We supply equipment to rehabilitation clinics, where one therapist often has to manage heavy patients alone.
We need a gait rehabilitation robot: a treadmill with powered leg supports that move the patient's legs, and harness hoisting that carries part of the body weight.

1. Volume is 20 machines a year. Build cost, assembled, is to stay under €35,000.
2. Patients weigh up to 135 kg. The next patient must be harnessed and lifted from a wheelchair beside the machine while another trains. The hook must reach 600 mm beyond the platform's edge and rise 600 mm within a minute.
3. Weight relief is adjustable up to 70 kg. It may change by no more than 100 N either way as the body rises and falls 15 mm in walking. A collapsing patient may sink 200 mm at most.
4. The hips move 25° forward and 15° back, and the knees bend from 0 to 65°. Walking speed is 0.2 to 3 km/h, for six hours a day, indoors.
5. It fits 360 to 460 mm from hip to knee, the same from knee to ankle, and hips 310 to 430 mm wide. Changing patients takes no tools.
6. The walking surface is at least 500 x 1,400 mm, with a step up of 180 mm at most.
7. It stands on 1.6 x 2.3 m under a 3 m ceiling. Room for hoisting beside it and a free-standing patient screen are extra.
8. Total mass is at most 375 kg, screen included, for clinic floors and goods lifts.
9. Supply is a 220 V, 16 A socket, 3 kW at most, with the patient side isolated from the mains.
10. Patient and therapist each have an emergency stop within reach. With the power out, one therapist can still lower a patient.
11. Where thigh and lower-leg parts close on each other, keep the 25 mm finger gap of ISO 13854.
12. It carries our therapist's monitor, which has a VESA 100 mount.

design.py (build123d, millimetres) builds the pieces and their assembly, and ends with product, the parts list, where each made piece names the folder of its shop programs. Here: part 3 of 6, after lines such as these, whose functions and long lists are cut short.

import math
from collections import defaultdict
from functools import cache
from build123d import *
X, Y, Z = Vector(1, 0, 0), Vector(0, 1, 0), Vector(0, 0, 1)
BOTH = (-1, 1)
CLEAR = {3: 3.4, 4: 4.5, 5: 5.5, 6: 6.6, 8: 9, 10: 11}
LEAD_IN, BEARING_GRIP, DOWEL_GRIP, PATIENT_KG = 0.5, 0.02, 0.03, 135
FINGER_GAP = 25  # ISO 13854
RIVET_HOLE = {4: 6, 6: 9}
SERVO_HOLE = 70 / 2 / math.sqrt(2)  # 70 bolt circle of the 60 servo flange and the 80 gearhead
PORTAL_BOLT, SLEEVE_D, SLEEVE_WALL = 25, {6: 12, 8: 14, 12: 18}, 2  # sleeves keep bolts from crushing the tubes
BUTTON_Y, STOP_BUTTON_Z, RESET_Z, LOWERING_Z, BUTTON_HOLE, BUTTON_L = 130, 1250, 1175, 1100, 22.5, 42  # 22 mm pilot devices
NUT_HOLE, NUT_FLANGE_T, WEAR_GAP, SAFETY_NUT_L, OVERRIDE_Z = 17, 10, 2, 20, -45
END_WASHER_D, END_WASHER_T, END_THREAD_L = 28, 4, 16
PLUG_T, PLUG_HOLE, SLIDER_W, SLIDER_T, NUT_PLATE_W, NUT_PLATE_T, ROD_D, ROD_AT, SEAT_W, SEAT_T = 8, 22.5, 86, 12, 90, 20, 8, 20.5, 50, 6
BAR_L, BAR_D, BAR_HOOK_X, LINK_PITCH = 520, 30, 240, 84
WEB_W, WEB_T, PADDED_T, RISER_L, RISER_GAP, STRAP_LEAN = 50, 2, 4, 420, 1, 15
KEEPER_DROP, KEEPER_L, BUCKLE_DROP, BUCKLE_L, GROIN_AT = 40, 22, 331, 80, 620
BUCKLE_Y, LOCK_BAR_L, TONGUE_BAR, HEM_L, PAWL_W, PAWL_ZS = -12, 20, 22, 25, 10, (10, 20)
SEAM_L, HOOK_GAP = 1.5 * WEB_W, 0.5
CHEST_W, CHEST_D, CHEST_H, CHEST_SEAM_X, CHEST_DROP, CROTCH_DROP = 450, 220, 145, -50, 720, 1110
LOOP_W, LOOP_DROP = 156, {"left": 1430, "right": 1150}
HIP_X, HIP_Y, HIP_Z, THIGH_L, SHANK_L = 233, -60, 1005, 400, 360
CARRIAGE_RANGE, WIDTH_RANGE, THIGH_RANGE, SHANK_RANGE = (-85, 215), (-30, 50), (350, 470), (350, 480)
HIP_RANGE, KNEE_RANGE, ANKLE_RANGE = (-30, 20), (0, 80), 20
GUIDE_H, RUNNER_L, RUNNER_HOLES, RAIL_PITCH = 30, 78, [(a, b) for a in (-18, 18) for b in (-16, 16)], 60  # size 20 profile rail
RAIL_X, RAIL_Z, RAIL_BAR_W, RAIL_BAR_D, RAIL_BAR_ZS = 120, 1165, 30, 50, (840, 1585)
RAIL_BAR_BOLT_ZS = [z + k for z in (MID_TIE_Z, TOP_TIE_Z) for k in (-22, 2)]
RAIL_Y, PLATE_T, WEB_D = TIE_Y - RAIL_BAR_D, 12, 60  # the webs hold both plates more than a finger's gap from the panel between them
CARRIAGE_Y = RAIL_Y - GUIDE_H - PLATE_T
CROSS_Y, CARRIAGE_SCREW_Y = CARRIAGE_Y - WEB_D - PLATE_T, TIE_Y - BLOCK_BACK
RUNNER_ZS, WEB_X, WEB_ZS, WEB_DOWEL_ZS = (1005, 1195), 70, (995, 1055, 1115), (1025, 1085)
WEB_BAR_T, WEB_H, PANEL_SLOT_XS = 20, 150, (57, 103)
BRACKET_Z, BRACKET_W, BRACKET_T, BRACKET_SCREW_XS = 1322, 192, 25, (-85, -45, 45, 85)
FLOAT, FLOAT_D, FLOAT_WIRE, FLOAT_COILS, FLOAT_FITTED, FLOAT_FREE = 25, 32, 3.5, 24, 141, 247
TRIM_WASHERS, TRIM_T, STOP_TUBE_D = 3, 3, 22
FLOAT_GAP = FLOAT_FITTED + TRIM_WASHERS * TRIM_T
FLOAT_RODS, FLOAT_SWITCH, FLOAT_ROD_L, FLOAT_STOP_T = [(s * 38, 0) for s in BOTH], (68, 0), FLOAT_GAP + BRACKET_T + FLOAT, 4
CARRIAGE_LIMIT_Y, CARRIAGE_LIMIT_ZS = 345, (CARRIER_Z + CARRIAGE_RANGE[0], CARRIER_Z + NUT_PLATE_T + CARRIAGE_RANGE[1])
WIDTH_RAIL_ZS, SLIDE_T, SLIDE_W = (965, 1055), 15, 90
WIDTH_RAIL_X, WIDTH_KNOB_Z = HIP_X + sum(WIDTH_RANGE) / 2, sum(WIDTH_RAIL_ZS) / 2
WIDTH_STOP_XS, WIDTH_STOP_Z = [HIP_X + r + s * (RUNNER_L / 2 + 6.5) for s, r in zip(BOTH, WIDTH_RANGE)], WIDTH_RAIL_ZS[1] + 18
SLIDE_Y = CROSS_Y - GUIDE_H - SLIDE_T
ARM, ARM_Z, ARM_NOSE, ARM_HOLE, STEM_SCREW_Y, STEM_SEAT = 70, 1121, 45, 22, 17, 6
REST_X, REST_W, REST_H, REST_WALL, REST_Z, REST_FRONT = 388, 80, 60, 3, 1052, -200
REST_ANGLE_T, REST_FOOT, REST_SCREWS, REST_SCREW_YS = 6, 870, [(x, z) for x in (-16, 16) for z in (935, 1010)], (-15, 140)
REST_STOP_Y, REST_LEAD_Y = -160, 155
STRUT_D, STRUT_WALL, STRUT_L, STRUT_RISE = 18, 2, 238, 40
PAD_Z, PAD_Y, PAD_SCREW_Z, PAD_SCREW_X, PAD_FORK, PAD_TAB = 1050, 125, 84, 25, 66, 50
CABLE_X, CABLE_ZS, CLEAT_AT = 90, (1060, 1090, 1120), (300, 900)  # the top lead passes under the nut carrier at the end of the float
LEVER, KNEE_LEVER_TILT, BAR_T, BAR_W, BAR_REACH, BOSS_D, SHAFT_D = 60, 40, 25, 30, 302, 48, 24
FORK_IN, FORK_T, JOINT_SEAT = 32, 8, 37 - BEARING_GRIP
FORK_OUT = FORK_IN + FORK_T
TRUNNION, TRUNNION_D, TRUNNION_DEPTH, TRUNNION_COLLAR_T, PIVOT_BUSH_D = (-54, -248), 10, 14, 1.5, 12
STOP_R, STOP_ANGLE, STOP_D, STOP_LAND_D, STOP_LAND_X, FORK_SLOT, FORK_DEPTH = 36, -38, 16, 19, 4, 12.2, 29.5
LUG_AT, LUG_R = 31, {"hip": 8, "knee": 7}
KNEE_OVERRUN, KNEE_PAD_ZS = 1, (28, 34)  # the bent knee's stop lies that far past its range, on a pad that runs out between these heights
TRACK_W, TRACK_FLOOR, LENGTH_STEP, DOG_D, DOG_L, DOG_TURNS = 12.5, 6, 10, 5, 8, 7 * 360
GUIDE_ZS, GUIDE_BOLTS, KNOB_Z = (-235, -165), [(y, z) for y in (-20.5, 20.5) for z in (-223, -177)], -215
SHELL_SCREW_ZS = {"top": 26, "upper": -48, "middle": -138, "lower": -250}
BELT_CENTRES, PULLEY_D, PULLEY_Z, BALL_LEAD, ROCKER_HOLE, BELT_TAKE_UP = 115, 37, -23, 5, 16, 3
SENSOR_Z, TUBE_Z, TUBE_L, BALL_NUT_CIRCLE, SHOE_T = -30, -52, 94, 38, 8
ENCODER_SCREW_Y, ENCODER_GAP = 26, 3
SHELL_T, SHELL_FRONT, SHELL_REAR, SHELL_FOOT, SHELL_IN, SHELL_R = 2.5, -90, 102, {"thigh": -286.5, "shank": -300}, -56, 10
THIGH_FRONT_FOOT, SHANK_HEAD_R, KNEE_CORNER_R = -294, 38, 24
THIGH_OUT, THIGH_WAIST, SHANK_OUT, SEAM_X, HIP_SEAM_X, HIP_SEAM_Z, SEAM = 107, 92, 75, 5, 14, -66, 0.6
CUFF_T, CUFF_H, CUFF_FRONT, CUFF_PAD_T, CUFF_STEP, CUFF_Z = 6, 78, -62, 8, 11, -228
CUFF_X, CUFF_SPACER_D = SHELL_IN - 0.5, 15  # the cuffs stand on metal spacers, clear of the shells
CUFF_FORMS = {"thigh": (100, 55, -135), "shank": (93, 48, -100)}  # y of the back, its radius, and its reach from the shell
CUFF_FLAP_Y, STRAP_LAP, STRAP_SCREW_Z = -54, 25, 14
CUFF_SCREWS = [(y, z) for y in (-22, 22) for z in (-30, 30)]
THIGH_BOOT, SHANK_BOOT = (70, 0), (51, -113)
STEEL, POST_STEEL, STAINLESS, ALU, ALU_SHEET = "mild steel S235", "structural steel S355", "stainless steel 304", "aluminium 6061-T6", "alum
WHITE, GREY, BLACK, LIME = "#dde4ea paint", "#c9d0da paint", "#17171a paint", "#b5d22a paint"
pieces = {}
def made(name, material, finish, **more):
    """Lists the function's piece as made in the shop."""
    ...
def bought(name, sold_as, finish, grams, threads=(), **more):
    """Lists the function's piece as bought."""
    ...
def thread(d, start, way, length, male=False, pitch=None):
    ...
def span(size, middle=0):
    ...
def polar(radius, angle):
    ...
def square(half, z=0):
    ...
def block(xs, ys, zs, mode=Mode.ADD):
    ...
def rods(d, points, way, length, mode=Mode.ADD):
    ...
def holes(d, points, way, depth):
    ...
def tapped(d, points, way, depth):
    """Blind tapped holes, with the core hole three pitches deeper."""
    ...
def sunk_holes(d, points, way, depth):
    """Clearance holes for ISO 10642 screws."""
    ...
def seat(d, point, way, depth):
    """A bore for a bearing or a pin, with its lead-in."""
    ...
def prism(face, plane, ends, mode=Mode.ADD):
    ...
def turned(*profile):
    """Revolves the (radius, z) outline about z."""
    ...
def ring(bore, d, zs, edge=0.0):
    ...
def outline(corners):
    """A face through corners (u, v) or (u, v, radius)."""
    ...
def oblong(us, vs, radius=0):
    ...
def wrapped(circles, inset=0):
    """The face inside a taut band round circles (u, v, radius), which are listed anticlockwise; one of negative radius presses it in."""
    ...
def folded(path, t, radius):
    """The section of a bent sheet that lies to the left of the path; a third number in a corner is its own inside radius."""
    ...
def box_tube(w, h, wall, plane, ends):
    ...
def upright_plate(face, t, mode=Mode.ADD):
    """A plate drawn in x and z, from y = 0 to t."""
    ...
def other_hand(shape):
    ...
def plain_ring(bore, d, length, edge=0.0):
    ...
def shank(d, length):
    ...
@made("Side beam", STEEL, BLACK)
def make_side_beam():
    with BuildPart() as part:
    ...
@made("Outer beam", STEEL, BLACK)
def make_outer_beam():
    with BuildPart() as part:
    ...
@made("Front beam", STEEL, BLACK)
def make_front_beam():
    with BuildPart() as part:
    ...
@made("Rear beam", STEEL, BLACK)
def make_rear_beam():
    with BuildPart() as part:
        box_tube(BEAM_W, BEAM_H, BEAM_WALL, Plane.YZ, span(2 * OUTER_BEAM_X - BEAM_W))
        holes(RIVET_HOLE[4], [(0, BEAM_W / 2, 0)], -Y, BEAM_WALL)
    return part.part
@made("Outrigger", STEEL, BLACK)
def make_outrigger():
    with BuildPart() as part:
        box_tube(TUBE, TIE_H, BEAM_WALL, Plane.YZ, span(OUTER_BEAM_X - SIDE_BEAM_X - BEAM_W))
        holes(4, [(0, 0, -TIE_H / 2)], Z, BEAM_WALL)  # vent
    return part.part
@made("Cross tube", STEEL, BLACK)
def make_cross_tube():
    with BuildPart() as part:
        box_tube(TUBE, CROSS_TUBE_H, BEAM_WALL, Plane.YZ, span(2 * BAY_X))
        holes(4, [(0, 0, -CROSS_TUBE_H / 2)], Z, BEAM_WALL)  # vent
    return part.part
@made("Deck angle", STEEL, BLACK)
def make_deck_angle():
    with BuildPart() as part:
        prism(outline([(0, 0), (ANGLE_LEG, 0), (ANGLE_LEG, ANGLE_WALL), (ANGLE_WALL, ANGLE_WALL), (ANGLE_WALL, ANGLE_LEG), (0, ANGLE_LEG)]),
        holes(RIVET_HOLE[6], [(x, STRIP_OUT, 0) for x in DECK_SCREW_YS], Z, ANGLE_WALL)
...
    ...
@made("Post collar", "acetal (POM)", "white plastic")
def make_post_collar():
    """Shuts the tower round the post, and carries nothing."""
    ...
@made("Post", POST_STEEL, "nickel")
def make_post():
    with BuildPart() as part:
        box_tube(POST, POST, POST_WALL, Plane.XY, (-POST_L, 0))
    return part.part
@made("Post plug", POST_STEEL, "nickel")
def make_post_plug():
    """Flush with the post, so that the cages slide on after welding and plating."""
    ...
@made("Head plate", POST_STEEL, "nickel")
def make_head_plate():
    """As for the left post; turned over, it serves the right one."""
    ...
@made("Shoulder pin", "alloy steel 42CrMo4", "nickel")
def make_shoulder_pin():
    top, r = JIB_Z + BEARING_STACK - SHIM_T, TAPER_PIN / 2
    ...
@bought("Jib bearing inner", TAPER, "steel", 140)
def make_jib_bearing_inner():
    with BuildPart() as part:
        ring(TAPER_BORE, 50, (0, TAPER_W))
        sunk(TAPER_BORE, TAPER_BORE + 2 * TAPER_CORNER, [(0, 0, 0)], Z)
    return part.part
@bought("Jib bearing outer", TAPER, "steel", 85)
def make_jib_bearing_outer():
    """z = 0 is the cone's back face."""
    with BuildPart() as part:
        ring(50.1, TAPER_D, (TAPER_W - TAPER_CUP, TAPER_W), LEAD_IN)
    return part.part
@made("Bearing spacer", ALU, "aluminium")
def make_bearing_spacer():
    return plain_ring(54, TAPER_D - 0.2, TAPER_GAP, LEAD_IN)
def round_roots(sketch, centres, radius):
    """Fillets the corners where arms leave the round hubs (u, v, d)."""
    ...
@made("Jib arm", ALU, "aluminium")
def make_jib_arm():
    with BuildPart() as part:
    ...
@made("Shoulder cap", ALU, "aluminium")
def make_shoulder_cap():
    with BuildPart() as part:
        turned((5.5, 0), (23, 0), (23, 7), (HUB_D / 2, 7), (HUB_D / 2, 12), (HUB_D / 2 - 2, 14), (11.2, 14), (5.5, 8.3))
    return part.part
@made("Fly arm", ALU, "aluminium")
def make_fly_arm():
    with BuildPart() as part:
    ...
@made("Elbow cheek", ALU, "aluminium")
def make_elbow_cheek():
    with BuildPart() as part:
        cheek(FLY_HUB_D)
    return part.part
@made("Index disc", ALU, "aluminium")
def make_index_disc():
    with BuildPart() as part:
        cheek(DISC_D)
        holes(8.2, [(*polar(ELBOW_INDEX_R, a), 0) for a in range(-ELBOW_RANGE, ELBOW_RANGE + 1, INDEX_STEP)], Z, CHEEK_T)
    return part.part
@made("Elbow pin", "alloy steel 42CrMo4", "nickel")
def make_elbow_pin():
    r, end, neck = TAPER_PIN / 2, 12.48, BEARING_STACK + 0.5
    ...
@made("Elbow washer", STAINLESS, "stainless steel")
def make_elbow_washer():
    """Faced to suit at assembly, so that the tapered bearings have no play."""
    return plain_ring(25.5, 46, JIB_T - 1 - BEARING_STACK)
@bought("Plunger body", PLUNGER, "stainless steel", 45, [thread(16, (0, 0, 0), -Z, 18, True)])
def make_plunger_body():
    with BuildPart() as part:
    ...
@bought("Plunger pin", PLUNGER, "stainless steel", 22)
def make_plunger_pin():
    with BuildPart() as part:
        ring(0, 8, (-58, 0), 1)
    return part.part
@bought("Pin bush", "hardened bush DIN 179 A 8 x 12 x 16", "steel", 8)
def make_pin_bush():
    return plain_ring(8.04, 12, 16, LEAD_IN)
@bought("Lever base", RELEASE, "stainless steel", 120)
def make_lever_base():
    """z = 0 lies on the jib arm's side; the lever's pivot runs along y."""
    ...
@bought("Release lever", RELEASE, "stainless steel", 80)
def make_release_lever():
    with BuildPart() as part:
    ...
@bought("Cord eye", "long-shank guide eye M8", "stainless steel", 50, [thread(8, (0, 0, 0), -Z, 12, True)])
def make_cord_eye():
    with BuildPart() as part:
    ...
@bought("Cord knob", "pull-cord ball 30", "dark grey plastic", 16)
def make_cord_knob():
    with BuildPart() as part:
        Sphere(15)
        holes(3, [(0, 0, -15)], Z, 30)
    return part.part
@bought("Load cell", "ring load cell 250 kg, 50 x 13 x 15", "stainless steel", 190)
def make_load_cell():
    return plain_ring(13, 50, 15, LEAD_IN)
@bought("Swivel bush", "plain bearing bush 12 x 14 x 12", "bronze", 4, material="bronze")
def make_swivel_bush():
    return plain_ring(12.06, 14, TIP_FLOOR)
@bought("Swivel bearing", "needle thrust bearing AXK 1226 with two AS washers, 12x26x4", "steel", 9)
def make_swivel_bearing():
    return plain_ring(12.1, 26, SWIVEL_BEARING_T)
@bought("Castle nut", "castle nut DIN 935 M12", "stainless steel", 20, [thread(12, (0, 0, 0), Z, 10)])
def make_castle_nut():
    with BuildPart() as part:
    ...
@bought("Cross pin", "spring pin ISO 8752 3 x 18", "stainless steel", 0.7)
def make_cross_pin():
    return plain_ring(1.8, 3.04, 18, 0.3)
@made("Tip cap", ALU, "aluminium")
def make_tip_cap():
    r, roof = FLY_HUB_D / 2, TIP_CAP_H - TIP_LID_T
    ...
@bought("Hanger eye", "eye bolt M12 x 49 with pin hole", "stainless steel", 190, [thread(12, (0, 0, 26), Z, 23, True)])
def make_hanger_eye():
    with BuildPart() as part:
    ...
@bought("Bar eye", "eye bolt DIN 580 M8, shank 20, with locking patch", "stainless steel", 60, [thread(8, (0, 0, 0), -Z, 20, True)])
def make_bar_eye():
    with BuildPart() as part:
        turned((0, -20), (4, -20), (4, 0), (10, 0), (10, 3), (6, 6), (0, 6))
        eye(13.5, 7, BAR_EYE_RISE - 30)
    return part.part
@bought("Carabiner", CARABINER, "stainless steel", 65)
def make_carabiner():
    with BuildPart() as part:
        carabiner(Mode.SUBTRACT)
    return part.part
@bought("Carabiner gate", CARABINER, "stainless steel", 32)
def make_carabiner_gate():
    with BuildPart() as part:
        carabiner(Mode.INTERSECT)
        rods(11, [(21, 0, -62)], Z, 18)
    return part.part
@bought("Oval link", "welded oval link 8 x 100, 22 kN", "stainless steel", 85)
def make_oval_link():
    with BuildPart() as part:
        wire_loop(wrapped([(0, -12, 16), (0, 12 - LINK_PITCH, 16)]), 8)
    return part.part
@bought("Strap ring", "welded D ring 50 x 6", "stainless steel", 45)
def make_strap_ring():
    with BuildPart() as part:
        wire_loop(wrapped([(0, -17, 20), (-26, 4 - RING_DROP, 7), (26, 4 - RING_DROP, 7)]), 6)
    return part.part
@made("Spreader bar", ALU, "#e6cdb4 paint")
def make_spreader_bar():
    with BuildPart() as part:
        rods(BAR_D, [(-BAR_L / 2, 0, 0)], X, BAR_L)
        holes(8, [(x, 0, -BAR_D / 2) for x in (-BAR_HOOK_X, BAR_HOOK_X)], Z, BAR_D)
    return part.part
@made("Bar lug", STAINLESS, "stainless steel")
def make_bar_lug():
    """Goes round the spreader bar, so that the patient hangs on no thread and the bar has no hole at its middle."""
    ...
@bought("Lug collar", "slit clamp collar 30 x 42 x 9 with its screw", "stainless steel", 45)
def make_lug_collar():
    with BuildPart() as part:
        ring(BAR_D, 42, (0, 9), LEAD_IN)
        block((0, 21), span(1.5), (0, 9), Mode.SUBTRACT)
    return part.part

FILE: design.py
@made("Bar collar", "stainless steel 303", "stainless steel")
def make_bar_collar():
    with BuildPart() as part:
        ring(BAR_D + 0.3, 40, span(BAR_L - 2 * BAR_HOOK_X), 1)
        holes(CLEAR[8], [(0, 0, 0)], X, 20)
    return part.part


# ---------------------------------------------------------------- harness

WEBBING = "#15121c fabric"


FOLD = [(3, 0), (3, -8), (RISER_GAP / 2, -14)]  # one side of a strap's eye over a bar of 6, whose top is z = 0


def sewn_eye(length):
    """The path of an eye from its free end, up and over the bar."""
    return [(-RISER_GAP / 2, -length), *[(-y, z) for y, z in FOLD[::-1]], *FOLD]


@made("Riser strap", "fabric", WEBBING)
def make_riser_strap():
    """Hangs by its eye from the strap ring; its free tail runs through the buckle's locking bar."""
    with BuildPart() as part:
        prism(folded([*sewn_eye(KEEPER_DROP + KEEPER_L / 2), (RISER_GAP / 2, -RISER_L)], WEB_T, WEB_T), Plane.YZ, span(WEB_W))
    return part.part


@made("Tail stop", "fabric", WEBBING)
def make_tail_stop():
    """Sewn on a riser's tail, so that it cannot run out of the buckle."""
    with BuildPart() as part:
        block(span(WEB_W), (0, PADDED_T), (0, HEM_L))
    return part.part


GROIN_Y = -CHEST_D / 2 - WEB_T - 3  # the plane of the groin buckle's tongue


@made("Body strap", "fabric", WEBBING)
def make_body_strap():
    """From the groin buckle's tongue up the chest, over the shoulder tongue's bar, down the back, under the groin and through the groin buckle."""
    depth = round((CROTCH_DROP - BUCKLE_DROP - TONGUE_BAR) / math.cos(math.radians(STRAP_LEAN)))
    half = [*FOLD, (RISER_GAP / 2, -SEAM_L - 5, 40), (CHEST_D / 2, -235, 40)]
    bar, lap, tail = -GROIN_AT + TONGUE_BAR - WEB_T, GROIN_Y - 3 - WEB_T, GROIN_Y - BUCKLE_Y + WEB_T / 2
    path = [(lap, bar + SEAM_L), (lap, bar), (-CHEST_D / 2, bar), *[(-p[0], *p[1:]) for p in half[::-1]], *half, (CHEST_D / 2, -depth, 80), (tail, -depth, 80), (tail, 20 - GROIN_AT)]
    with BuildPart() as part:
        prism(folded(path, WEB_T, WEB_T), Plane.YZ, span(WEB_W))
    return part.part


def band(xs, ys, radii, t, height, end=None):
    """A band whose ends lap at its front (-y) and close by hook and loop; xs and ys are its outside, radii those inside its -x and +x ends, and end is where the outer lap stops."""
    under = ys[0] + t + HOOK_GAP
    path = [(xs[0] + radii[0] + t, under), (xs[1], under, radii[1]), (xs[1], ys[1], radii[1]), (xs[0], ys[1], radii[0]), (xs[0], ys[0], radii[0]), (end or xs[1] - radii[1] - t, ys[0])]
    with BuildPart() as part:
        prism(folded(path, t, 0), Plane.XY, span(height))
    return part.part


@made("Chest belt", "fabric", "#12478f fabric")
def make_chest_belt():
    return other_hand(band(span(CHEST_W), span(CHEST_D), (60, 60), PADDED_T, CHEST_H, -CHEST_SEAM_X))

pieces["Chest belt black"] = {**pieces["Chest belt"], "finish": WEBBING}


@made("Waist belt", "fabric", "#b3202c fabric")
def make_waist_belt():
    return band(span(CHEST_W), span(CHEST_D), (60, 60), WEB_T, 38)


@made("Leg loop", "fabric", WEBBING)
def make_leg_loop():
    return band(span(LOOP_W), span(LOOP_W), (40, 40), PADDED_T, WEB_W)


def drop_strap(side):
    with BuildPart() as part:
        block(span(WEB_W), (0, WEB_T), (CHEST_DROP - LOOP_DROP[side] - WEB_W / 2, 0))
    return part.part


@made("Drop strap left", "fabric", WEBBING)
def make_drop_strap_left():
    return drop_strap("left")


@made("Drop strap right", "fabric", WEBBING)
def make_drop_strap_right():
    return drop_strap("right")


BUCKLE = "push-button harness buckle 50 with locking-bar adjuster and tongue, 15 kN"


@bought("Buckle", BUCKLE, "#2d3350 plastic", 110)
def make_buckle():
    """z = 0 is its mouth, and the webbing runs along y = 0."""
    with BuildPart() as part:  # the webbing's turn round the locking bar is drawn straight
        prism(oblong(span(WEB_W + 8), (0, BUCKLE_L), 5), Plane.XZ, span(16, -BUCKLE_Y))
        prism(oblong(span(WEB_W + 8), (BUCKLE_L - LOCK_BAR_L, BUCKLE_L), 5), Plane.XZ, span(12))
        block(span(WEB_W + 1), span(WEB_T - 0.2), (0, BUCKLE_L), Mode.SUBTRACT)
        block(span(24), span(3, BUCKLE_Y), (0, 30), Mode.SUBTRACT)
        block(span(PAWL_W), span(3, BUCKLE_Y), PAWL_ZS)  # the sprung pawl in the tongue's window
        prism(oblong(span(30), (10, 30), 4), Plane.XZ, (8 - BUCKLE_Y, 10 - BUCKLE_Y))  # release button
    return part.part


def tongue(lean):
    bar = Pos(0, -TONGUE_BAR) * Rot(0, 0, -lean)
    with BuildPart() as part:
        block(span(24), span(3), (2 - TONGUE_BAR, 30))
        block(span(PAWL_W), span(3), PAWL_ZS, Mode.SUBTRACT)
        prism(bar * oblong(span(WEB_W + 10), (-6, 12), 3), Plane.XZ, span(3))
        prism(bar * oblong(span(WEB_W + 1), (0, 6)), Plane.XZ, span(3), Mode.SUBTRACT)
    return part.part


@bought("Groin tongue", BUCKLE, "stainless steel", 40)
def make_groin_tongue():
    return tongue(0)


@bought("Shoulder tongue", BUCKLE, "stainless steel", 40)
def make_shoulder_tongue():
    return tongue(STRAP_LEAN)


@bought("Adjuster", "webbing slide adjuster 50", "stainless steel", 30)
def make_adjuster():
    """Sits on the seam of the riser's eye, and ends the buckle's way up."""
    with BuildPart() as part:
        prism(oblong(span(WEB_W + 8), span(KEEPER_L), 5), Plane.XZ, span(15))
        block(span(WEB_W), span(RISER_GAP + 2 * WEB_T), span(KEEPER_L), Mode.SUBTRACT)
    return part.part


# ---------------------------------------------------------------- carriage

def rail_holes(count):
    return [RAIL_PITCH * (k - (count - 1) / 2) for k in range(count)]


def rail(count):
    """A size 20 profile rail along x, standing on z = 0."""
    with BuildPart() as part:
        half = [(10, 0), (10, 6), (7.5, 8.5), (7.5, 11), (10, 13.5), (10, 17.5)]
        prism(outline(half + [(-y, z) for y, z in half[::-1]]), Plane.YZ, span(RAIL_PITCH * count - 20))
        holes(6, [(x, 0, 0) for x in rail_holes(count)], Z, 18)
        holes(9.5, [(x, 0, 9) for x in rail_holes(count)], Z, 9)
    return part.part


def runner():
    with BuildPart() as part:
        block(span(RUNNER_L), span(44), (4.6, GUIDE_H))
        half = [(10.05, 0), (10.05, 6), (7.55, 8.5), (7.55, 11), (10.05, 13.5), (10.05, 17.55)]
        prism(outline(half + [(-y, z) for y, z in half[::-1]]), Plane.YZ, span(RUNNER_L), Mode.SUBTRACT)
        holes(5, [(x, y, GUIDE_H) for x, y in RUNNER_HOLES], -Z, 8)
    return part.part


HEIGHT_GUIDE, WIDTH_GUIDE = "linear guide size 20 x 640 with two narrow blocks", "linear guide size 20 x 160 with one narrow block"
RUNNER_THREADS = [thread(5, (x, y, GUIDE_H), -Z, 8) for x, y in RUNNER_HOLES]
HEIGHT_RAIL_HOLES, WIDTH_RAIL_HOLES = 11, 3


@bought("Height rail", HEIGHT_GUIDE, "steel", 1410)
def make_height_rail():
    return rail(HEIGHT_RAIL_HOLES)


@bought("Height runner", HEIGHT_GUIDE, "steel", 300, RUNNER_THREADS)
def make_height_runner():
    return runner()


@bought("Width rail", WIDTH_GUIDE, "steel", 350)
def make_width_rail():
    return rail(WIDTH_RAIL_HOLES)


@bought("Width runner", WIDTH_GUIDE, "steel", 300, RUNNER_THREADS)
def make_width_runner():
    return runner()


@made("Rail bar", ALU, "aluminium")
def make_rail_bar():
    with BuildPart() as part:
        block(span(RAIL_BAR_W), (0, RAIL_BAR_D), RAIL_BAR_ZS)
        tapped(5, [(0, 0, RAIL_Z + z) for z in rail_holes(HEIGHT_RAIL_HOLES)], Y, 13)
        tapped(8, [(0, RAIL_BAR_D, z) for z in RAIL_BAR_BOLT_ZS], -Y, 18)
        holes(8, [(-RAIL_BAR_W / 2, CARRIAGE_LIMIT_Y - RAIL_Y, z) for z in CARRIAGE_LIMIT_ZS], X, RAIL_BAR_W)
    return part.part


HEIGHT_RUNNER_SCREWS = [(s * RAIL_X + b, z + a) for s in BOTH for z in RUNNER_ZS for a, b in RUNNER_HOLES]
WEB_SCREWS, WEB_DOWELS = ([(s * WEB_X, z) for s in BOTH for z in zs] for zs in (WEB_ZS, WEB_DOWEL_ZS))


@made("Carriage plate", ALU, "aluminium")
def make_carriage_plate():
    half = [(RAIL_X + 30, RUNNER_ZS[0] - 45, 8), (RAIL_X + 30, RUNNER_ZS[1] + 35, 8), (BRACKET_W / 2, BRACKET_Z + BRACKET_T + 5, 8)]
    with BuildPart() as part:
        upright_plate(outline(half + [(-x, z, r) for x, z, r in half[::-1]]), PLATE_T)
        upright_plate(oblong(span(90), (RUNNER_ZS[0], BRACKET_Z - 30), 15), PLATE_T, Mode.SUBTRACT)
        holes(CLEAR[5], [(x, 0, z) for x, z in HEIGHT_RUNNER_SCREWS], Y, PLATE_T)
        holes(8, [(x, 0, z) for x, z in WEB_SCREWS], Y, PLATE_T)
        holes(6, [(x, 0, z) for x, z in WEB_DOWELS], Y, PLATE_T)
        holes(18, [(s * CABLE_X, 0, z) for s in BOTH for z in CABLE_ZS], Y, PLATE_T)
        holes(CLEAR[8], [(x, 0, BRACKET_Z + BRACKET_T / 2) for x in BRACKET_SCREW_XS], Y, PLATE_T)
    return part.part


@made("Nut bracket", ALU, "aluminium")
def make_nut_bracket():
    """Carries the carriage on the float springs, over the nut carrier; its rear is narrow, so that the limit switches miss it."""
    front = CARRIAGE_Y + PLATE_T - CARRIAGE_SCREW_Y
    half = [(BRACKET_W / 2, front), (BRACKET_W / 2, 0), (BRACKET_W / 2 - 20, 20)]
    with BuildPart() as part:
        prism(outline(half + [(-x, y) for x, y in half[::-1]]), Plane.XY, (0, BRACKET_T))
        holes(END_WASHER_D + 4, [(0, 0, 0)], Z, BRACKET_T)
        holes(ROD_D + 1, [(*p, 0) for p in FLOAT_RODS], Z, BRACKET_T)
        holes(CLEAR[8], [(*FLOAT_SWITCH, 0)], Z, BRACKET_T)
        holes(20, [(*FLOAT_SWITCH, BRACKET_T)], -Z, 8)
        tapped(8, [(x, front, BRACKET_T / 2) for x in BRACKET_SCREW_XS], Y, 20)
    return part.part


@made("Nut carrier", ALU, "aluminium")
def make_nut_carrier():
    """Sets the middle of the hips' float; its long end runs past the limit switches."""
    with BuildPart() as part:
        block((-58, BRACKET_W / 2), (-30, 36), (0, NUT_PLATE_T))
        seat(32, (0, 0, 0), Z, NUT_PLATE_T)
        holes(6, square(NUT_HOLE), Z, NUT_PLATE_T)
        sunk_holes(4, [(*p, 0) for p in FLOAT_RODS], Z, NUT_PLATE_T)
    return part.part


@made("Float rod", "stainless steel 303", "stainless steel")
def make_float_rod():
    return tie_rod(FLOAT_ROD_L)


@made("Stop tube", "acetal (POM)", "white plastic")
def make_stop_tube():
    """Guides a float spring, and ends the float downward."""
    return plain_ring(ROD_D + 1, STOP_TUBE_D, FLOAT_GAP - FLOAT)


@bought("Trim washer", f"shim ring 23 x 36 x {TRIM_T}", "zinc steel", 14, material="steel")
def make_trim_washer():
    return plain_ring(23, 36, TRIM_T)


@made("Float spring", "spring steel", "blackened steel")
def make_float_spring():
    return plain_ring(FLOAT_D - 2 * FLOAT_WIRE, FLOAT_D, FLOAT_FITTED)


@made("Float stop", STAINLESS, "stainless steel")
def make_float_stop():
    """Ends the float upward; a switch sees it just before, and halts the carriage's descent once the soles stand on the belt."""
    with BuildPart() as part:
        prism(wrapped([(*FLOAT_RODS[0], 8), (0, 0, 21), (*FLOAT_SWITCH, 8), (0, 0, 21)]), Plane.XY, (0, FLOAT_STOP_T))
        holes(END_WASHER_D + 4, [(0, 0, 0)], Z, FLOAT_STOP_T)
        holes(CLEAR[4], [(*p, 0) for p in FLOAT_RODS], Z, FLOAT_STOP_T)
    return part.part


@made("Carriage web", ALU, "aluminium")
def make_carriage_web():
    with BuildPart() as part:
        block(span(WEB_BAR_T), (0, WEB_D), span(WEB_H))
        holes(CLEAR[8], [(0, 0, z - WEB_ZS[1]) for z in WEB_ZS], Y, WEB_D)
        for y, way in ((0, Y), (WEB_D, -Y)):
            holes(6 - DOWEL_GRIP, [(0, y, z - WEB_ZS[1]) for z in WEB_DOWEL_ZS], way, 12)
    return part.part


PAD_SCREWS = [(a * PAD_SCREW_X, PAD_Z + b * PAD_SCREW_Z) for a in BOTH for b in BOTH]


@made("Cross plate", ALU, WHITE)
def make_cross_plate():
    half = [(REST_X + 32, REST_FOOT, 6), (REST_X + 32, REST_Z, 6), (342, REST_Z, 6), (342, 1150, 6)]
    with BuildPart() as part:
        upright_plate(outline(half + [(-x, z, r) for x, z, r in half[::-1]]), PLATE_T)
        holes(CLEAR[8], [(x, 0, z) for x, z in WEB_SCREWS], Y, PLATE_T)
        holes(6 - DOWEL_GRIP, [(x, 0, z) for x, z in WEB_DOWELS], Y, PLATE_T)
        holes(6, [(x, 0, z) for x, z in PAD_SCREWS], Y, PLATE_T)
        for s in BOTH:
            holes(5, [(s * WIDTH_RAIL_X + x, 0, z) for x in rail_holes(WIDTH_RAIL_HOLES) for z in WIDTH_RAIL_ZS] + [(s * CLEAT_AT[0], 0, CLEAT_AT[1])], Y, PLATE_T)
            holes(8, [(s * x, 0, WIDTH_STOP_Z) for x in WIDTH_STOP_XS] + [(s * REST_X + x, 0, z) for x, z in REST_SCREWS], Y, PLATE_T)
            holes(18, [(s * CABLE_X, 0, z) for z in CABLE_ZS], Y, PLATE_T)
    return part.part


@bought("Cable cleat", "twin cable cleat 2 x 14", "black plastic", 20)
def make_cable_cleat():
    with BuildPart() as part:
        block(span(20), (-24, 0), span(48))
        holes(14.5, [(-10, -12, s * 13) for s in BOTH], X, 20)
        holes(CLEAR[5], [(0, 0, 0)], -Y, 24)
    return part.part


@made("Pad bracket", STAINLESS, "stainless steel")
def make_pad_bracket():
    half = [(CROSS_Y - PAD_Y, PAD_SCREW_Z + 14), (CROSS_Y - PAD_Y, PAD_FORK - 3), (3, PAD_FORK - 3)]
    with BuildPart() as part:
        prism(folded([(y, -z) for y, z in half] + half[::-1], 3, 3), Plane.YZ, span(80))
        holes(7, [(x, CROSS_Y - PAD_Y, z - PAD_Z) for x, z in PAD_SCREWS], -Y, 3)
        holes(RIVET_HOLE[6], [(s * PAD_SCREW_X, PAD_TAB - 12, PAD_FORK) for s in BOTH], -Z, 3)
    return part.part


@bought("Back pad", "moulded PU back pad 220 x 300 with steel fork", "#b9bec6 plastic", 1100)
def make_back_pad():
    with BuildPart() as part:
        prism(oblong(span(220), span(300, 40), 40), Plane.XZ, (0, 45))
        fillet(part.faces().sort_by(Axis.Y)[0].edges(), 18)
        block(span(80), (0, PAD_TAB), span(2 * PAD_FORK + 6))
        block(span(80), (0, PAD_TAB), (-PAD_FORK - 0.3, PAD_FORK), Mode.SUBTRACT)
        holes(CLEAR[6], [(s * PAD_SCREW_X, PAD_TAB - 12, PAD_FORK) for s in BOTH], Z, 3)
    return part.part


@made("Armrest", "aluminium 6063-T6", WHITE)
def make_armrest():
    with BuildPart() as part:
        box_tube(REST_H, REST_W, REST_WALL, Plane.ZX, (REST_FRONT, CROSS_Y - 12))
        holes(RIVET_HOLE[6], [(0, y, -REST_H / 2) for y in REST_SCREW_YS], Z, REST_WALL)
        holes(BUTTON_HOLE, [(-REST_W / 2, REST_STOP_Y, 0)], X, REST_W)  # the patient's stop button sits in the outer wall, below the forearm, and a plug in the inner
        holes(16, [(0, REST_LEAD_Y, REST_H / 2)], -Z, REST_WALL)  # for the button's lead
    return part.part


@bought("Armrest plug", "ribbed tube plug 80 x 60", "white plastic", 25)
def make_armrest_plug():
    with BuildPart() as part:
        prism(oblong(span(REST_W), span(REST_H), 6), Plane.XZ, (0, 5))
        fillet(part.faces().sort_by(Axis.Y)[0].edges(), 3)
        upright_plate(oblong(span(REST_W - 2 * REST_WALL), span(REST_H - 2 * REST_WALL), REST_WALL), 15)
    return part.part


@made("Armrest angle", STAINLESS, "stainless steel")
def make_armrest_angle():
    with BuildPart() as part:
        prism(folded([(0, REST_FOOT - REST_Z), (0, 0), (REST_SCREW_YS[0] - 15 - CROSS_Y, 0)], REST_ANGLE_T, 2 * REST_ANGLE_T), Plane.YZ, span(54))
        holes(CLEAR[8], [(x, 0, z - REST_Z) for x, z in REST_SCREWS], -Y, REST_ANGLE_T)
        holes(7, [(0, y - CROSS_Y, 0) for y in REST_SCREW_YS], -Z, REST_ANGLE_T)
    return part.part


@made("Armrest strut", STAINLESS, "stainless steel")
def make_armrest_strut():
    with BuildPart() as part:
        ring(STRUT_D - 2 * STRUT_WALL, STRUT_D, (-30, STRUT_L + 30))
        split(bisect_by=Plane(origin=(0, 0, 0), z_dir=Z.rotate(Axis.Y, -STRUT_RISE)))
        split(bisect_by=Plane(origin=(0, 0, STRUT_L), z_dir=Z.rotate(Axis.Y, 90 - STRUT_RISE)), keep=Keep.BOTTOM)
        holes(3, [(0, 0, 40)], -X, STRUT_D / 2)  # vent
    return part.part


WIDTH_RUNNER_SCREWS = [(a, z + b) for z in WIDTH_RAIL_ZS for a, b in RUNNER_HOLES]
ARM_SCREWS = [(x, ARM_Z + z) for x, z, _ in square(ARM_HOLE)]


@made("Width slide", ALU, "aluminium")
def make_width_slide():
    with BuildPart() as part:
        upright_plate(oblong(span(SLIDE_W), (WIDTH_RAIL_ZS[0] - 27, ARM_Z + ARM / 2), 6), SLIDE_T)
        holes(CLEAR[5], [(x, 0, z) for x, z in WIDTH_RUNNER_SCREWS], Y, SLIDE_T)
        holes(CLEAR[8], [(x, 0, z) for x, z in ARM_SCREWS], Y, SLIDE_T)
        holes(8, [(0, 0, WIDTH_KNOB_Z)], Y, SLIDE_T)
    return part.part


@made("Hip arm", ALU, LIME)
def make_hip_arm():
    back = SLIDE_Y - HIP_Y
    bolts = [(0, s * STEM_SCREW_Y, ARM / 2) for s in BOTH]
    with BuildPart() as part:
        prism(outline([(-ARM / 2, -ARM_NOSE, 6), (ARM / 2, -ARM_NOSE, 6), (ARM / 2, back), (-ARM / 2, back)]), Plane.XY, span(ARM))
        prism(oblong(span(BAR_T + 0.1), span(76), 6), Plane.XY, (-ARM / 2, STEM_SEAT - ARM / 2), Mode.SUBTRACT)
        prism(oblong(span(ARM - 18), (55, back - 36), 12), Plane.XY, (-ARM / 2, 18), Mode.SUBTRACT)
        holes(CLEAR[10], bolts, -Z, ARM)
        tapped(8, [(x, back, z) for x, z, _ in square(ARM_HOLE)], -Y, 22)
    return part.part


def star_knob(stud, dog=0):
    """z = 0 is the end of its thread, beyond which a dog point may stand."""
    tip = [(0, -dog), (DOG_D / 2 - LEAD_IN, -dog), (DOG_D / 2, LEAD_IN - dog), (DOG_D / 2, 0), (4, 0)] if dog else [(0, 0), (3, 0), (4, 1)]
    with BuildPart() as part:
        ring(0, 34, (stud + 10, stud + 22), 2)
        holes(12, [(*polar(19, 60 * k), stud) for k in range(6)], Z, 22)
        turned(*tip, (4, stud), (7, stud), (7, stud + 10), (0, stud + 10))
    return part.part


@bought("Short knob", "star knob screw M8 x 55", "black plastic", 40, [thread(8, (0, 0, 0), Z, 55, True)], material="steel")
def make_short_knob():
    return star_knob(55)


@bought("Long knob", "star knob screw M8 x 100 with hardened dog point", "#c4c9cf plastic", 58, [thread(8, (0, 0, 0), Z, 100, True)], material="steel")
def make_long_knob():
    return star_knob(100, DOG_L)


@bought("Shank knob", "star knob screw M8 x 70 with hardened dog point", "black plastic", 46, [thread(8, (0, 0, 0), Z, 70, True)], material="steel")
def make_shank_knob():
    return star_knob(70, DOG_L)


# ---------------------------------------------------------------- leg module

STEM_TOP = ARM_Z - ARM / 2 + STEM_SEAT - HIP_Z
LEVER_ANGLES = {"hip": 180, "knee": 180 + KNEE_LEVER_TILT}


def knuckle(stem, joint, lug_angle):
    """The fixed half of a joint: a boss on its stem, with the forked lever and the lug that meets the stop bar."""
    pin, lug = polar(LEVER, LEVER_ANGLES[joint]), LUG_R[joint]
    with BuildSketch(mode=Mode.PRIVATE) as side:
        Circle(BOSS_D / 2)
        add(stem)
        add(wrapped([(0, 0, 11), (*pin, 11)]))
        add(wrapped([(0, 0, lug), (*polar(LUG_AT, lug_angle), lug)]))
        round_roots(side, [(0, 0, BOSS_D)], 5.5)
    prism(side.sketch.face(), Plane.YZ, span(BAR_T))
    block(span(FORK_SLOT), (pin[0] - 12, pin[0] - 11 + FORK_DEPTH), span(60, pin[1]), Mode.SUBTRACT)
    seat(SHAFT_D, (BAR_T / 2, 0, 0), -X, BAR_T)
    seat(8 - DOWEL_GRIP, (BAR_T / 2, *pin), -X, BAR_T)


@made("Hip knuckle", "aluminium 7075-T6", "aluminium")
def make_hip_knuckle():
    with BuildPart() as part:
        knuckle(outline([(0, -8.2), (47, 2.6, 6), (42, 24, 6), (24, 45, 20), (30, STEM_TOP), (-30, STEM_TOP), (-10, 15)]), "hip", -100)
        tapped(10, [(0, s * STEM_SCREW_Y, STEM_TOP) for s in BOTH], -Z, 22)
    return part.part


def length_track(lengths):
    """A row of holes for the knob's dog point, in a track on each face whose ends meet the M8 stop screw."""
    low, high = (length + KNOB_Z for length in lengths)
    for s in BOTH:
        prism(oblong(span(TRACK_W), (low - 4, high + 4), 5.5), Plane.YZ, sorted((s * TRACK_FLOOR, s * BAR_T)), Mode.SUBTRACT)
    holes(DOG_D + 0.2, [(-BAR_T / 2, 0, z) for z in range(low, high + 1, LENGTH_STEP)], X, BAR_T)


@made("Knee bar", "aluminium 7075-T6", "aluminium")
def make_knee_bar():
    """With the knee straight, its lug has pressed the rubber sleeve in and lies on the stop bar's steel land; fully bent, the pad at the bar's root does."""
    apart = math.degrees(math.acos((LUG_AT**2 + STOP_R**2 - (LUG_R["knee"] + STOP_LAND_D / 2)**2) / (2 * LUG_AT * STOP_R)))
    pad, (low, high) = polar(STOP_R, STOP_ANGLE + KNEE_RANGE[1] + KNEE_OVERRUN)[0] - STOP_LAND_D / 2, KNEE_PAD_ZS
    with BuildPart() as part:
        knuckle(outline([(-BAR_W / 2, 0), (pad, 0), (pad, low, 6), (BAR_W / 2, high, 6), (BAR_W / 2, BAR_REACH, 3), (-BAR_W / 2, BAR_REACH, 3)]), "knee", STOP_ANGLE - apart)
        length_track(THIGH_RANGE)
    return part.part


@made("Joint shaft", "stainless steel 303", "stainless steel")
def make_joint_shaft():
    r, shoulder = SHAFT_D / 2 + 0.04, FORK_IN - 2
    with BuildPart() as part:
        turned((0, -FORK_OUT), (9.5, -FORK_OUT), (10, LEAD_IN - FORK_OUT), (10, -shoulder), (11.75, -shoulder), (11.75, -BAR_T / 2), (r, 1 - BAR_T / 2), (r, BAR_T / 2), (14, BAR_T / 2),
               (14, BAR_T / 2 + 14), (12, BAR_T / 2 + 14), (12, shoulder), (10, shoulder), (10, FORK_OUT - LEAD_IN), (9.5, FORK_OUT), (0, FORK_OUT))
        holes(6.1, [(0, 0, FORK_OUT)], -Z, 2.5)
    return part.part


JOINT_BEARING = "flanged ball bearing F6904 2RS 20x37x9"


@bought("Joint bearing inner", JOINT_BEARING, "steel", 14)
def make_joint_bearing_inner():
    return plain_ring(20, 26, 9)


@bought("Joint bearing outer", JOINT_BEARING, "steel", 26)
def make_joint_bearing_outer():
    with BuildPart() as part:
        turned((13.05, 0), (20, 0), (20, 2), (18.5, 2), (18.5, 9), (13.05, 9))
    return part.part


@made("Side plate", ALU, "aluminium")
def make_side_plate():
    face = -FORK_T / 2
    ear_y, ear_z = TRUNNION[0] - 14, TRUNNION[1] - 18
    with BuildPart() as part:
        prism(outline([(-34, 34, 33), (-34, -30, 30), (-30, -60, 30), (-30, -86, 6), (ear_y, -86, 8), (ear_y, ear_z, 12), (30, ear_z, 8), (30, -60, 20), (40, -31, 10), (28.5, 34, 33)]), Plane.YZ, span(FORK_T))
        holes(JOINT_SEAT, [(face, 0, 0)], X, FORK_T)
        holes(PIVOT_BUSH_D, [(face, *TRUNNION)], X, FORK_T)
        holes(CLEAR[8], [(face, *polar(STOP_R, STOP_ANGLE)), (face, 0, KNOB_Z)], X, FORK_T)
        holes(CLEAR[6], [(face, *p) for p in GUIDE_BOLTS], X, FORK_T)
        holes(4, [(face, 0, z) for z in SHELL_SCREW_ZS.values()], X, FORK_T)
        holes(5, [(face, y, CUFF_Z + z) for y, z in CUFF_SCREWS], X, FORK_T)
        holes(3, [(face, s * ENCODER_SCREW_Y, 0) for s in BOTH], X, FORK_T)
    return part.part


@made("Guide half", ALU, "aluminium")
def make_guide_half():
    with BuildPart() as part:
        block((0, FORK_IN), span(52), GUIDE_ZS)
        block((0, BAR_T / 2 + 0.1), span(BAR_W + 0.2), GUIDE_ZS, Mode.SUBTRACT)
        holes(CLEAR[6], [(0, *p) for p in GUIDE_BOLTS], X, FORK_IN)
        holes(8, [(0, 0, KNOB_Z)], X, FORK_IN)
    return part.part


@made("Stop bar", "alloy steel 42CrMo4", "blackened steel")
def make_stop_bar():
    land, r, end = STOP_LAND_D / 2, STOP_D / 2, FORK_IN - LEAD_IN
    with BuildPart() as part:
        turned((0, -FORK_IN), (land - LEAD_IN, -FORK_IN), (land, -end), (land, STOP_LAND_X), (r, STOP_LAND_X), (r, end), (r - LEAD_IN, FORK_IN), (0, FORK_IN))
        for s in BOTH:
            tapped(8, [(0, 0, s * FORK_IN)], Z * -s, 15)
    return part.part


@made("Stop sleeve", "rubber NBR", "black rubber")
def make_stop_sleeve():
    with BuildPart() as part:
        ring(STOP_D + 0.1, STOP_D + 2 * SLEEVE_WALL, (STOP_LAND_X, STOP_LAND_X + 15))
    return part.part


@made("Rocker", ALU, "aluminium")
def make_rocker():
    """Carries ball screw and motor, and swings about x."""
    half = FORK_IN - 1
    with BuildPart() as part:
        prism(oblong(span(2 * half), (-24, BELT_CENTRES + 31), 4), Plane.XY, span(20))
        block(span(2 * FORK_IN), (26, 150), (-2, 10), Mode.SUBTRACT)
        prism(oblong(span(33), span(42, -TRUNNION[0]), 6), Plane.XY, span(20), Mode.SUBTRACT)
        holes(24, [(0, 0, -10)], Z, 20)
        seat(28, (0, 0, 10), -Z, 16)
        with BuildSketch(), Locations((0, BELT_CENTRES)):  # slots let the servo tension its belt
            SlotCenterToCenter(BELT_TAKE_UP, 50.1, rotation=90)
            with GridLocations(2 * SERVO_HOLE, 2 * SERVO_HOLE, 2, 2):
                SlotCenterToCenter(BELT_TAKE_UP, CLEAR[4], rotation=90)
        extrude(amount=-10, mode=Mode.SUBTRACT)
        holes(4, square(ROCKER_HOLE, -10), Z, 20)
        holes(TRUNNION_D, [(half, 0, 0)], -X, 2 * half)  # one reamed line for both pins
        for s in BOTH:
            holes(TRUNNION_D + 5, [(s * half, 0, 0)], X * -s, TRUNNION_COLLAR_T)
    return part.part


@made("Rocker cap", STAINLESS, "stainless steel")
def make_rocker_cap():
    with BuildPart() as part:
        prism(oblong(span(44), span(44), 5), Plane.XY, (0, 3))
        holes(24, [(0, 0, 0)], Z, 3)
        holes(CLEAR[4], square(ROCKER_HOLE), Z, 3)
    return part.part


SCREW_BEARING = "angular contact bearing pair 7001 DB 12x28x16"


@bought("Screw bearing inner", SCREW_BEARING, "steel", 16)
def make_screw_bearing_inner():
    return plain_ring(12, 18, 16)


@bought("Screw bearing outer", SCREW_BEARING, "steel", 28)
def make_screw_bearing_outer():
    return plain_ring(18.1, 28, 16, 0.3)


@bought("Pivot bush", f"flanged plain bearing bush {TRUNNION_D} x {PIVOT_BUSH_D} x 9", "bronze", 4, material="bronze")
def make_pivot_bush():
    bore, r = TRUNNION_D / 2, PIVOT_BUSH_D / 2
    with BuildPart() as part:
        turned((bore, -0.9), (r + 3, -0.9), (r + 3, 0), (r, 0), (r, FORK_T), (bore, FORK_T))
    return part.part


@made("Trunnion pin", "alloy steel 42CrMo4", "blackened steel")
def make_trunnion_pin():
    """Pressed into the rocker up to its collar, which the pivot bush then shuts in; z = 0 is the rocker's face."""
    root, journal, collar, end = (TRUNNION_D + DOWEL_GRIP) / 2, TRUNNION_D / 2 - 0.02, TRUNNION_D / 2 + 2, FORK_T + 2
    with BuildPart() as part:
        turned((0, -TRUNNION_DEPTH), (root - LEAD_IN, -TRUNNION_DEPTH), (root, LEAD_IN - TRUNNION_DEPTH), (root, -TRUNNION_COLLAR_T), (collar, -TRUNNION_COLLAR_T), (collar, 0),
               (journal, 0), (journal, end - LEAD_IN), (journal - LEAD_IN, end), (0, end))
    return part.part


BALL_SCREW = "ball screw 1605 with machined end and flange nut"
BALL_NUT_SCREWS = [polar(BALL_NUT_CIRCLE / 2, 45 + 90 * k) for k in range(4)]
SHOE_SCREWS = [(s * BALL_NUT_CIRCLE / 2, 0) for s in BOTH]


@bought("Ball screw", BALL_SCREW, "steel", 230, [thread(10, (0, 0, -31), -Z, 9, True, 1)])
def make_ball_screw():
    with BuildPart() as part:
        turned(*shank(10, 40), (5, -31), (6, -31), (6, 10), (8, 10), (8, 142), (7, 143), (0, 143))
        block((5.5, 7), span(12), (-31, -16), Mode.SUBTRACT)
    return part.part


@bought("Ball nut", BALL_SCREW, "steel", 190)
def make_ball_nut():
    with BuildPart() as part:
        turned((8.05, 0), (24, 0), (24, -10), (14, -10), (14, -42), (8.05, -42))
        holes(CLEAR[5], [(*p, 0) for p in BALL_NUT_SCREWS], -Z, 10)
    return part.part


def toothed_pulley(bore, hub):
    with BuildPart() as part:
        r = PULLEY_D / 2
        turned((bore / 2, -9), (21, -9), (21, -8), (r, -8), (r, 8), (21, 8), (21, 9), (8.75, 9), (8.75, 9 + hub), (bore / 2, 9 + hub))
        holes(4, [(0, 0, 0)], X, r)
    return part.part


@bought("Screw pulley", "toothed belt pulley HTD 5M 24 teeth, bore 12", "aluminium", 50, [thread(4, (PULLEY_D / 2, 0, 0), -X, 12.5)])
def make_screw_pulley():
    return toothed_pulley(12, 8)


@bought("Servo pulley", "toothed belt pulley HTD 5M 24 teeth, bore 14", "aluminium", 46, [thread(4, (PULLEY_D / 2, 0, 0), -X, 11.5)])
def make_servo_pulley():
    return toothed_pulley(14, 4)


@bought("Toothed belt", "toothed belt HTD 350-5M-15", "black rubber", 20, material="rubber")
def make_toothed_belt():
    return endless_belt([(0, 0, PULLEY_D / 2), (0, BELT_CENTRES, PULLEY_D / 2)], 2.2, 15)


LEG_SERVO = "AC servo motor 220 V 400 W 3000 rpm 1.27 N m, 60 flange, with brake and encoder"


@bought("Leg servo", LEG_SERVO, BLACK, 1400)
def make_leg_servo():
    with BuildPart() as part:
        prism(oblong(span(60), span(60), 3), Plane.XY, (0, 130))
        for x, y, _ in square(26):
            block(span(13, x), span(13, y), (7, 130), Mode.SUBTRACT)
        block(span(30), (-25, -5), (130, 150))  # sockets
        rods(49.96, [(0, 0, 0)], -Z, 3)
        holes(CLEAR[4], square(SERVO_HOLE), Z, 7)
        holes(14.1, [(0, 0, -3)], Z, 63)
    return part.part


@bought("Leg servo rotor", LEG_SERVO, "steel", 108)
def make_leg_servo_rotor():
    with BuildPart() as part:
        ring(0, 14, (-30, 60), LEAD_IN)
        block((6.5, 8), span(14), (-30, -10), Mode.SUBTRACT)
    return part.part


@made("Push tube", "aluminium 7075-T6", "aluminium")
def make_push_tube():
    with BuildPart() as part:
        turned((8.5, 0), (24, 0), (24, 10), (12.5, 10), (12.5, TUBE_L - LEAD_IN), (12, TUBE_L), (4, TUBE_L), (4, TUBE_L - 12), (8.5, TUBE_L - 12))
        holes(5, [(*p, 0) for p in BALL_NUT_SCREWS], Z, 10)
        holes(4, [(*p, 0) for p in SHOE_SCREWS], Z, 10)
    return part.part


@made("Nut shoe", "acetal (POM)", "white plastic")
def make_nut_shoe():
    """Slides between the side plates and takes the ball screw's torque, so that sensor and rod end see none."""
    with BuildPart() as part:
        prism(oblong(span(2 * FORK_IN - 0.4), span(40), 2), Plane.XY, (0, SHOE_T))
        holes(25.2, [(0, 0, 0)], Z, SHOE_T)
        holes(CLEAR[4], [(*p, 0) for p in SHOE_SCREWS], Z, SHOE_T)
        holes(CLEAR[5], [(*p, 0) for p in BALL_NUT_SCREWS], Z, SHOE_T)  # room for the nut screws' tips
    return part.part


@bought("Force sensor", "in-line force sensor 3 kN, M8", "stainless steel", 70, [thread(8, (0, 0, 0), -Z, 14), thread(8, (0, 0, TUBE_Z - SENSOR_Z), -Z, 12, True)])
def make_force_sensor():
    low = TUBE_Z - SENSOR_Z
    with BuildPart() as part:
        turned((4, 0), (10, 0), (12.5, -2.5), (12.5, low), (4, low), (4, low - 12), (0, low - 12), (0, -14), (4, -14))
    return part.part


@bought("Rod end", "rod end SA8T/K, male M8", "steel", 35, [thread(8, (0, 0, -17), -Z, 25, True)])
def make_rod_end():
    with BuildPart() as part:
        rods(24, [(-4.5, 0, 0)], X, 9)
        rods(12, [(-6, 0, 0)], X, 12)
        rods(8, [(0, 0, 0)], -Z, 42)
        holes(8.04, [(-6, 0, 0)], X, 12)
    return part.part


ENCODER_BOARD, ENCODER_PLUG_Z = (60, 34), 13.4


@made("Encoder board", "FR4", "green")
def make_encoder_board():
    with BuildPart() as part:
        block(span(ENCODER_BOARD[0]), span(ENCODER_BOARD[1]), (0, 1.6))
        holes(3.2, [(s * ENCODER_SCREW_Y, 0, 0) for s in BOTH], Z, 1.6)
    return part.part


@bought("Board spacer", "nylon spacer 3.2 x 6 x 3", "white plastic", 0.1)
def make_board_spacer():
    return plain_ring(3.2, 6, ENCODER_GAP)


# ---------------------------------------------------------------- leg shells

KNEE_CORNER = (SHELL_REAR - KNEE_CORNER_R, SHELL_FOOT["thigh"] + KNEE_CORNER_R, KNEE_CORNER_R)
THIGH_CORNERS = [*[(y, THIGH_FRONT_FOOT + 14, 14) for y in (SHELL_FRONT + 14, -51)], (-26, SHELL_FOOT["thigh"] - 14, -14), KNEE_CORNER]
THIGH_BELLY = [(SHELL_FRONT + 40, -70, 40), *THIGH_CORNERS, (SHELL_REAR - 40, -70, 40)]
# The shank's head is round about the knee, and its back is hollowed, so that a finger's gap stays to the shortest thigh at any bend
HOLLOW = Vector(KNEE_CORNER[0], KNEE_CORNER[1] + THIGH_RANGE[0]).rotate(Axis.Z, -KNEE_RANGE[1])
SHANK_BELLY = [*[(y, SHELL_FOOT["shank"] + 14, 14) for y in (SHELL_FRONT + 14, SHELL_REAR - 14)], (SHELL_REAR - 14, -127, 14), (HOLLOW.X, HOLLOW.Y, -KNEE_CORNER_R - FINGER_GAP - 0.5)]
# Each slab of a skin: how far out it reaches, and the circles (y, z, radius) that its side outline is drawn round.
SKINS = {
    "thigh": [(54, [(0, 0, 78), *THIGH_BELLY]), (THIGH_WAIST, [(0, -6, 26), *THIGH_BELLY]), (THIGH_OUT, [(SHELL_FRONT + 14, -159, 14), *THIGH_CORNERS, (SHELL_REAR - 14, -159, 14)])],
    "shank": [(55, [(0, 0, SHANK_HEAD_R), (SHELL_FRONT + 40, -11, 40), *SHANK_BELLY]), (SHANK_OUT, [(16, -70, 30), (SHELL_FRONT + 30, -70, 30), *SHANK_BELLY])],
}
KNUCKLE_SLOTS = {"thigh": ((-70, 64), (38, 80)), "shank": ((-76, 80), (-12, 50))}
BOSS_FLOOR, PRINT_TILT, SLOT_W, BRUSH_W = 4, -46, BAR_T + 4, 8


@cache
def skin(link, inset):
    """The right thigh's or shank's outer body, or the room in it."""
    with BuildPart() as whole:
        for k, (out, circles) in enumerate(SKINS[link]):
            with BuildPart() as slab:
                prism(wrapped(circles, inset), Plane.YZ, (0 if k else SHELL_IN + inset, out - inset))
                ends = slab.faces().filter_by(Axis.X).sort_by(Axis.X)
                fillet([edge for end in ends[bool(k):] for edge in end.edges()], SHELL_R - inset)
    return whole.part

@cache
def casing(link):
    """All pieces of a link's shell, with their screw wells, before they are parted."""
    wells = {1: ("upper", "middle", "lower"), -1: ("top", "upper", "lower") if link == "thigh" else ("upper", "lower")}
    cuff_spots = [(-FORK_OUT, y, CUFF_Z + z) for y, z in CUFF_SCREWS]
    with BuildPart() as part:
        for s, names in wells.items():
            rods(14, [(s * FORK_OUT, 0, SHELL_SCREW_ZS[k]) for k in names], X * s, THIGH_OUT)
        rods(CUFF_SPACER_D + 2 * SHELL_T, cuff_spots, -X, THIGH_OUT)
        add(skin(link, SHELL_T / 2), mode=Mode.INTERSECT)
        add(skin(link, 0) - skin(link, SHELL_T))
        for s, names in wells.items():
            holes(CLEAR[4], [(s * FORK_OUT, 0, SHELL_SCREW_ZS[k]) for k in names], X * s, THIGH_OUT)
            holes(9, [(s * (FORK_OUT + BOSS_FLOOR), 0, SHELL_SCREW_ZS[k]) for k in names], X * s, THIGH_OUT)
        holes(CUFF_SPACER_D + 0.3, cuff_spots, -X, THIGH_OUT)
        holes(17, [(SHELL_IN, 0, KNOB_Z)], X, THIGH_OUT - SHELL_IN)
        block(span(SLOT_W), *KNUCKLE_SLOTS[link], Mode.SUBTRACT)
        block(span(BAR_T + 3), span(BAR_W + 3), span(10, SHELL_FOOT[link]), Mode.SUBTRACT)
        if link == "thigh":
            holes(20, [(*THIGH_BOOT, SHELL_FOOT[link])], Z, SHELL_T)
            holes(10, [(50, SHELL_FRONT, -220)], Y, SHELL_T)  # for the grease gun
        else:
            holes(20, [(SHANK_OUT, *SHANK_BOOT)], -X, SHELL_T)
            holes(11, [(22, SHELL_FRONT, -272)], Y, SHELL_T)  # shows the belt
    return part.part


def shell(link, *corners):
    """What lies of the casing within an outline in x and z, tilted as it stands in the printer."""
    with BuildPart() as part:
        add(casing(link), rotation=(0, PRINT_TILT, 0))
        prism(outline(corners), Plane.XZ.rotated((0, PRINT_TILT, 0)), span(400), Mode.INTERSECT)
    return part.part


@made("Thigh outer right", "resin", WHITE)
def make_thigh_outer_right():
    return shell("thigh", (SEAM_X, -400), (200, -400), (200, 100), (HIP_SEAM_X, 100), (HIP_SEAM_X, HIP_SEAM_Z), (SEAM_X, HIP_SEAM_Z))


@made("Thigh inner right", "resin", WHITE)
def make_thigh_inner_right():
    return shell("thigh", (-200, -400), (SEAM_X - SEAM, -400), (SEAM_X - SEAM, HIP_SEAM_Z), (-200, HIP_SEAM_Z))


@made("Hip cover right", "resin", LIME)
def make_hip_cover_right():
    return shell("thigh", (-200, HIP_SEAM_Z + SEAM), (HIP_SEAM_X - SEAM, HIP_SEAM_Z + SEAM), (HIP_SEAM_X - SEAM, 100), (-200, 100))


@made("Shank outer right", "resin", WHITE)
def make_shank_outer_right():
    return shell("shank", (SEAM_X, -400), (200, -400), (200, 100), (SEAM_X, 100))


@made("Shank inner right", "resin", WHITE)
def make_shank_inner_right():
    return shell("shank", (-200, -400), (SEAM_X - SEAM, -400), (SEAM_X - SEAM, 100), (-200, 100))


@made("Thigh outer left", "resin", WHITE)
def make_thigh_outer_left():
    return other_hand(make_thigh_outer_right())


@made("Thigh inner left", "resin", WHITE)
def make_thigh_inner_left():
    return other_hand(make_thigh_inner_right())


@made("Hip cover left", "resin", LIME)
def make_hip_cover_left():
    return other_hand(make_hip_cover_right())


@made("Shank outer left", "resin", WHITE)
def make_shank_outer_left():
    return other_hand(make_shank_outer_right())


@made("Shank inner left", "resin", WHITE)
def make_shank_inner_left():
    return other_hand(make_shank_inner_right())


@made("Hip shroud", "resin", LIME)
def make_hip_shroud():
    """Stays with the knuckle, and keeps fingers out of the hip cover's slot."""
    with BuildPart() as part:
        rods(149.6, [(-17, 0, 0)], X, 34)
        holes(145.2, [(-17, 0, 0)], X, 34)
        block(span(34), span(44), (52, 71))
        block(span(34), span(160), (-80, 0), Mode.SUBTRACT)
        block(span(BAR_T + 0.3), span(60.6), (0, 80), Mode.SUBTRACT)
    return part.part


@bought("Knee brush", "self-adhesive brush seal, cut to length", "white plastic", 4)
def make_knee_brush():
    circles = SKINS["shank"][0][1]
    with BuildPart() as part:  # the bristles of two strips meet over the knee's slot and part round the bar; only the backing is drawn
        prism(wrapped(circles, -1.5), Plane.YZ, span(BRUSH_W))
        prism(wrapped(circles), Plane.YZ, span(BRUSH_W), Mode.SUBTRACT)
        block(span(BRUSH_W), (-82, 80), (-16, 60), Mode.INTERSECT)
    return part.part


@bought("Cable boot", "rubber strain-relief grommet 20 x 14", "black rubber", 14, material="rubber")
def make_cable_boot():
    with BuildPart() as part:
        turned((7.2, -SHELL_T - 2), (10.5, -SHELL_T - 2), (10.5, -SHELL_T), (10, -SHELL_T), (10, 0), (12.5, 0), (12.5, 20), (9, 32), (7.2, 32))
    return part.part


@made("Cuff spacer", ALU, "aluminium")
def make_cuff_spacer():
    """Takes the cuff's load through the shell to the side plate."""
    return plain_ring(CLEAR[5], CUFF_SPACER_D, -CUFF_X - FORK_OUT, 0.3)


STRAP_SCREWS = {link: [Vector(reach + STRAP_LAP, back, s * STRAP_SCREW_Z) for s in BOTH] for link, (back, _, reach) in CUFF_FORMS.items()}
FLAP_SCREWS = [Vector(-CUFF_T, CUFF_FLAP_Y, s * STRAP_SCREW_Z) for s in BOTH]


def cuff(link):
    """An open J behind the patient's leg, with rows of holes that set it forward or back; x = 0 lies on its spacers."""
    back, radius, reach = CUFF_FORMS[link]
    with BuildPart() as part:
        prism(folded([(0, CUFF_FRONT), (0, back), (reach, back)], CUFF_T, radius), Plane.XY, span(CUFF_H))
        holes(CLEAR[5], [(0, y + k * CUFF_STEP, z) for y, z in CUFF_SCREWS for k in (-1, 0, 1)], -X, CUFF_T)
        holes(4, STRAP_SCREWS[link], -Y, CUFF_T)
        holes(4, FLAP_SCREWS, X, CUFF_T)
    return part.part


@made("Thigh cuff", ALU_SHEET, WHITE)
def make_thigh_cuff():
    """With its strap and flap it takes thighs of 140 to 230 across."""
    return cuff("thigh")


@made("Shank cuff", ALU_SHEET, WHITE)
def make_shank_cuff():
    return cuff("shank")
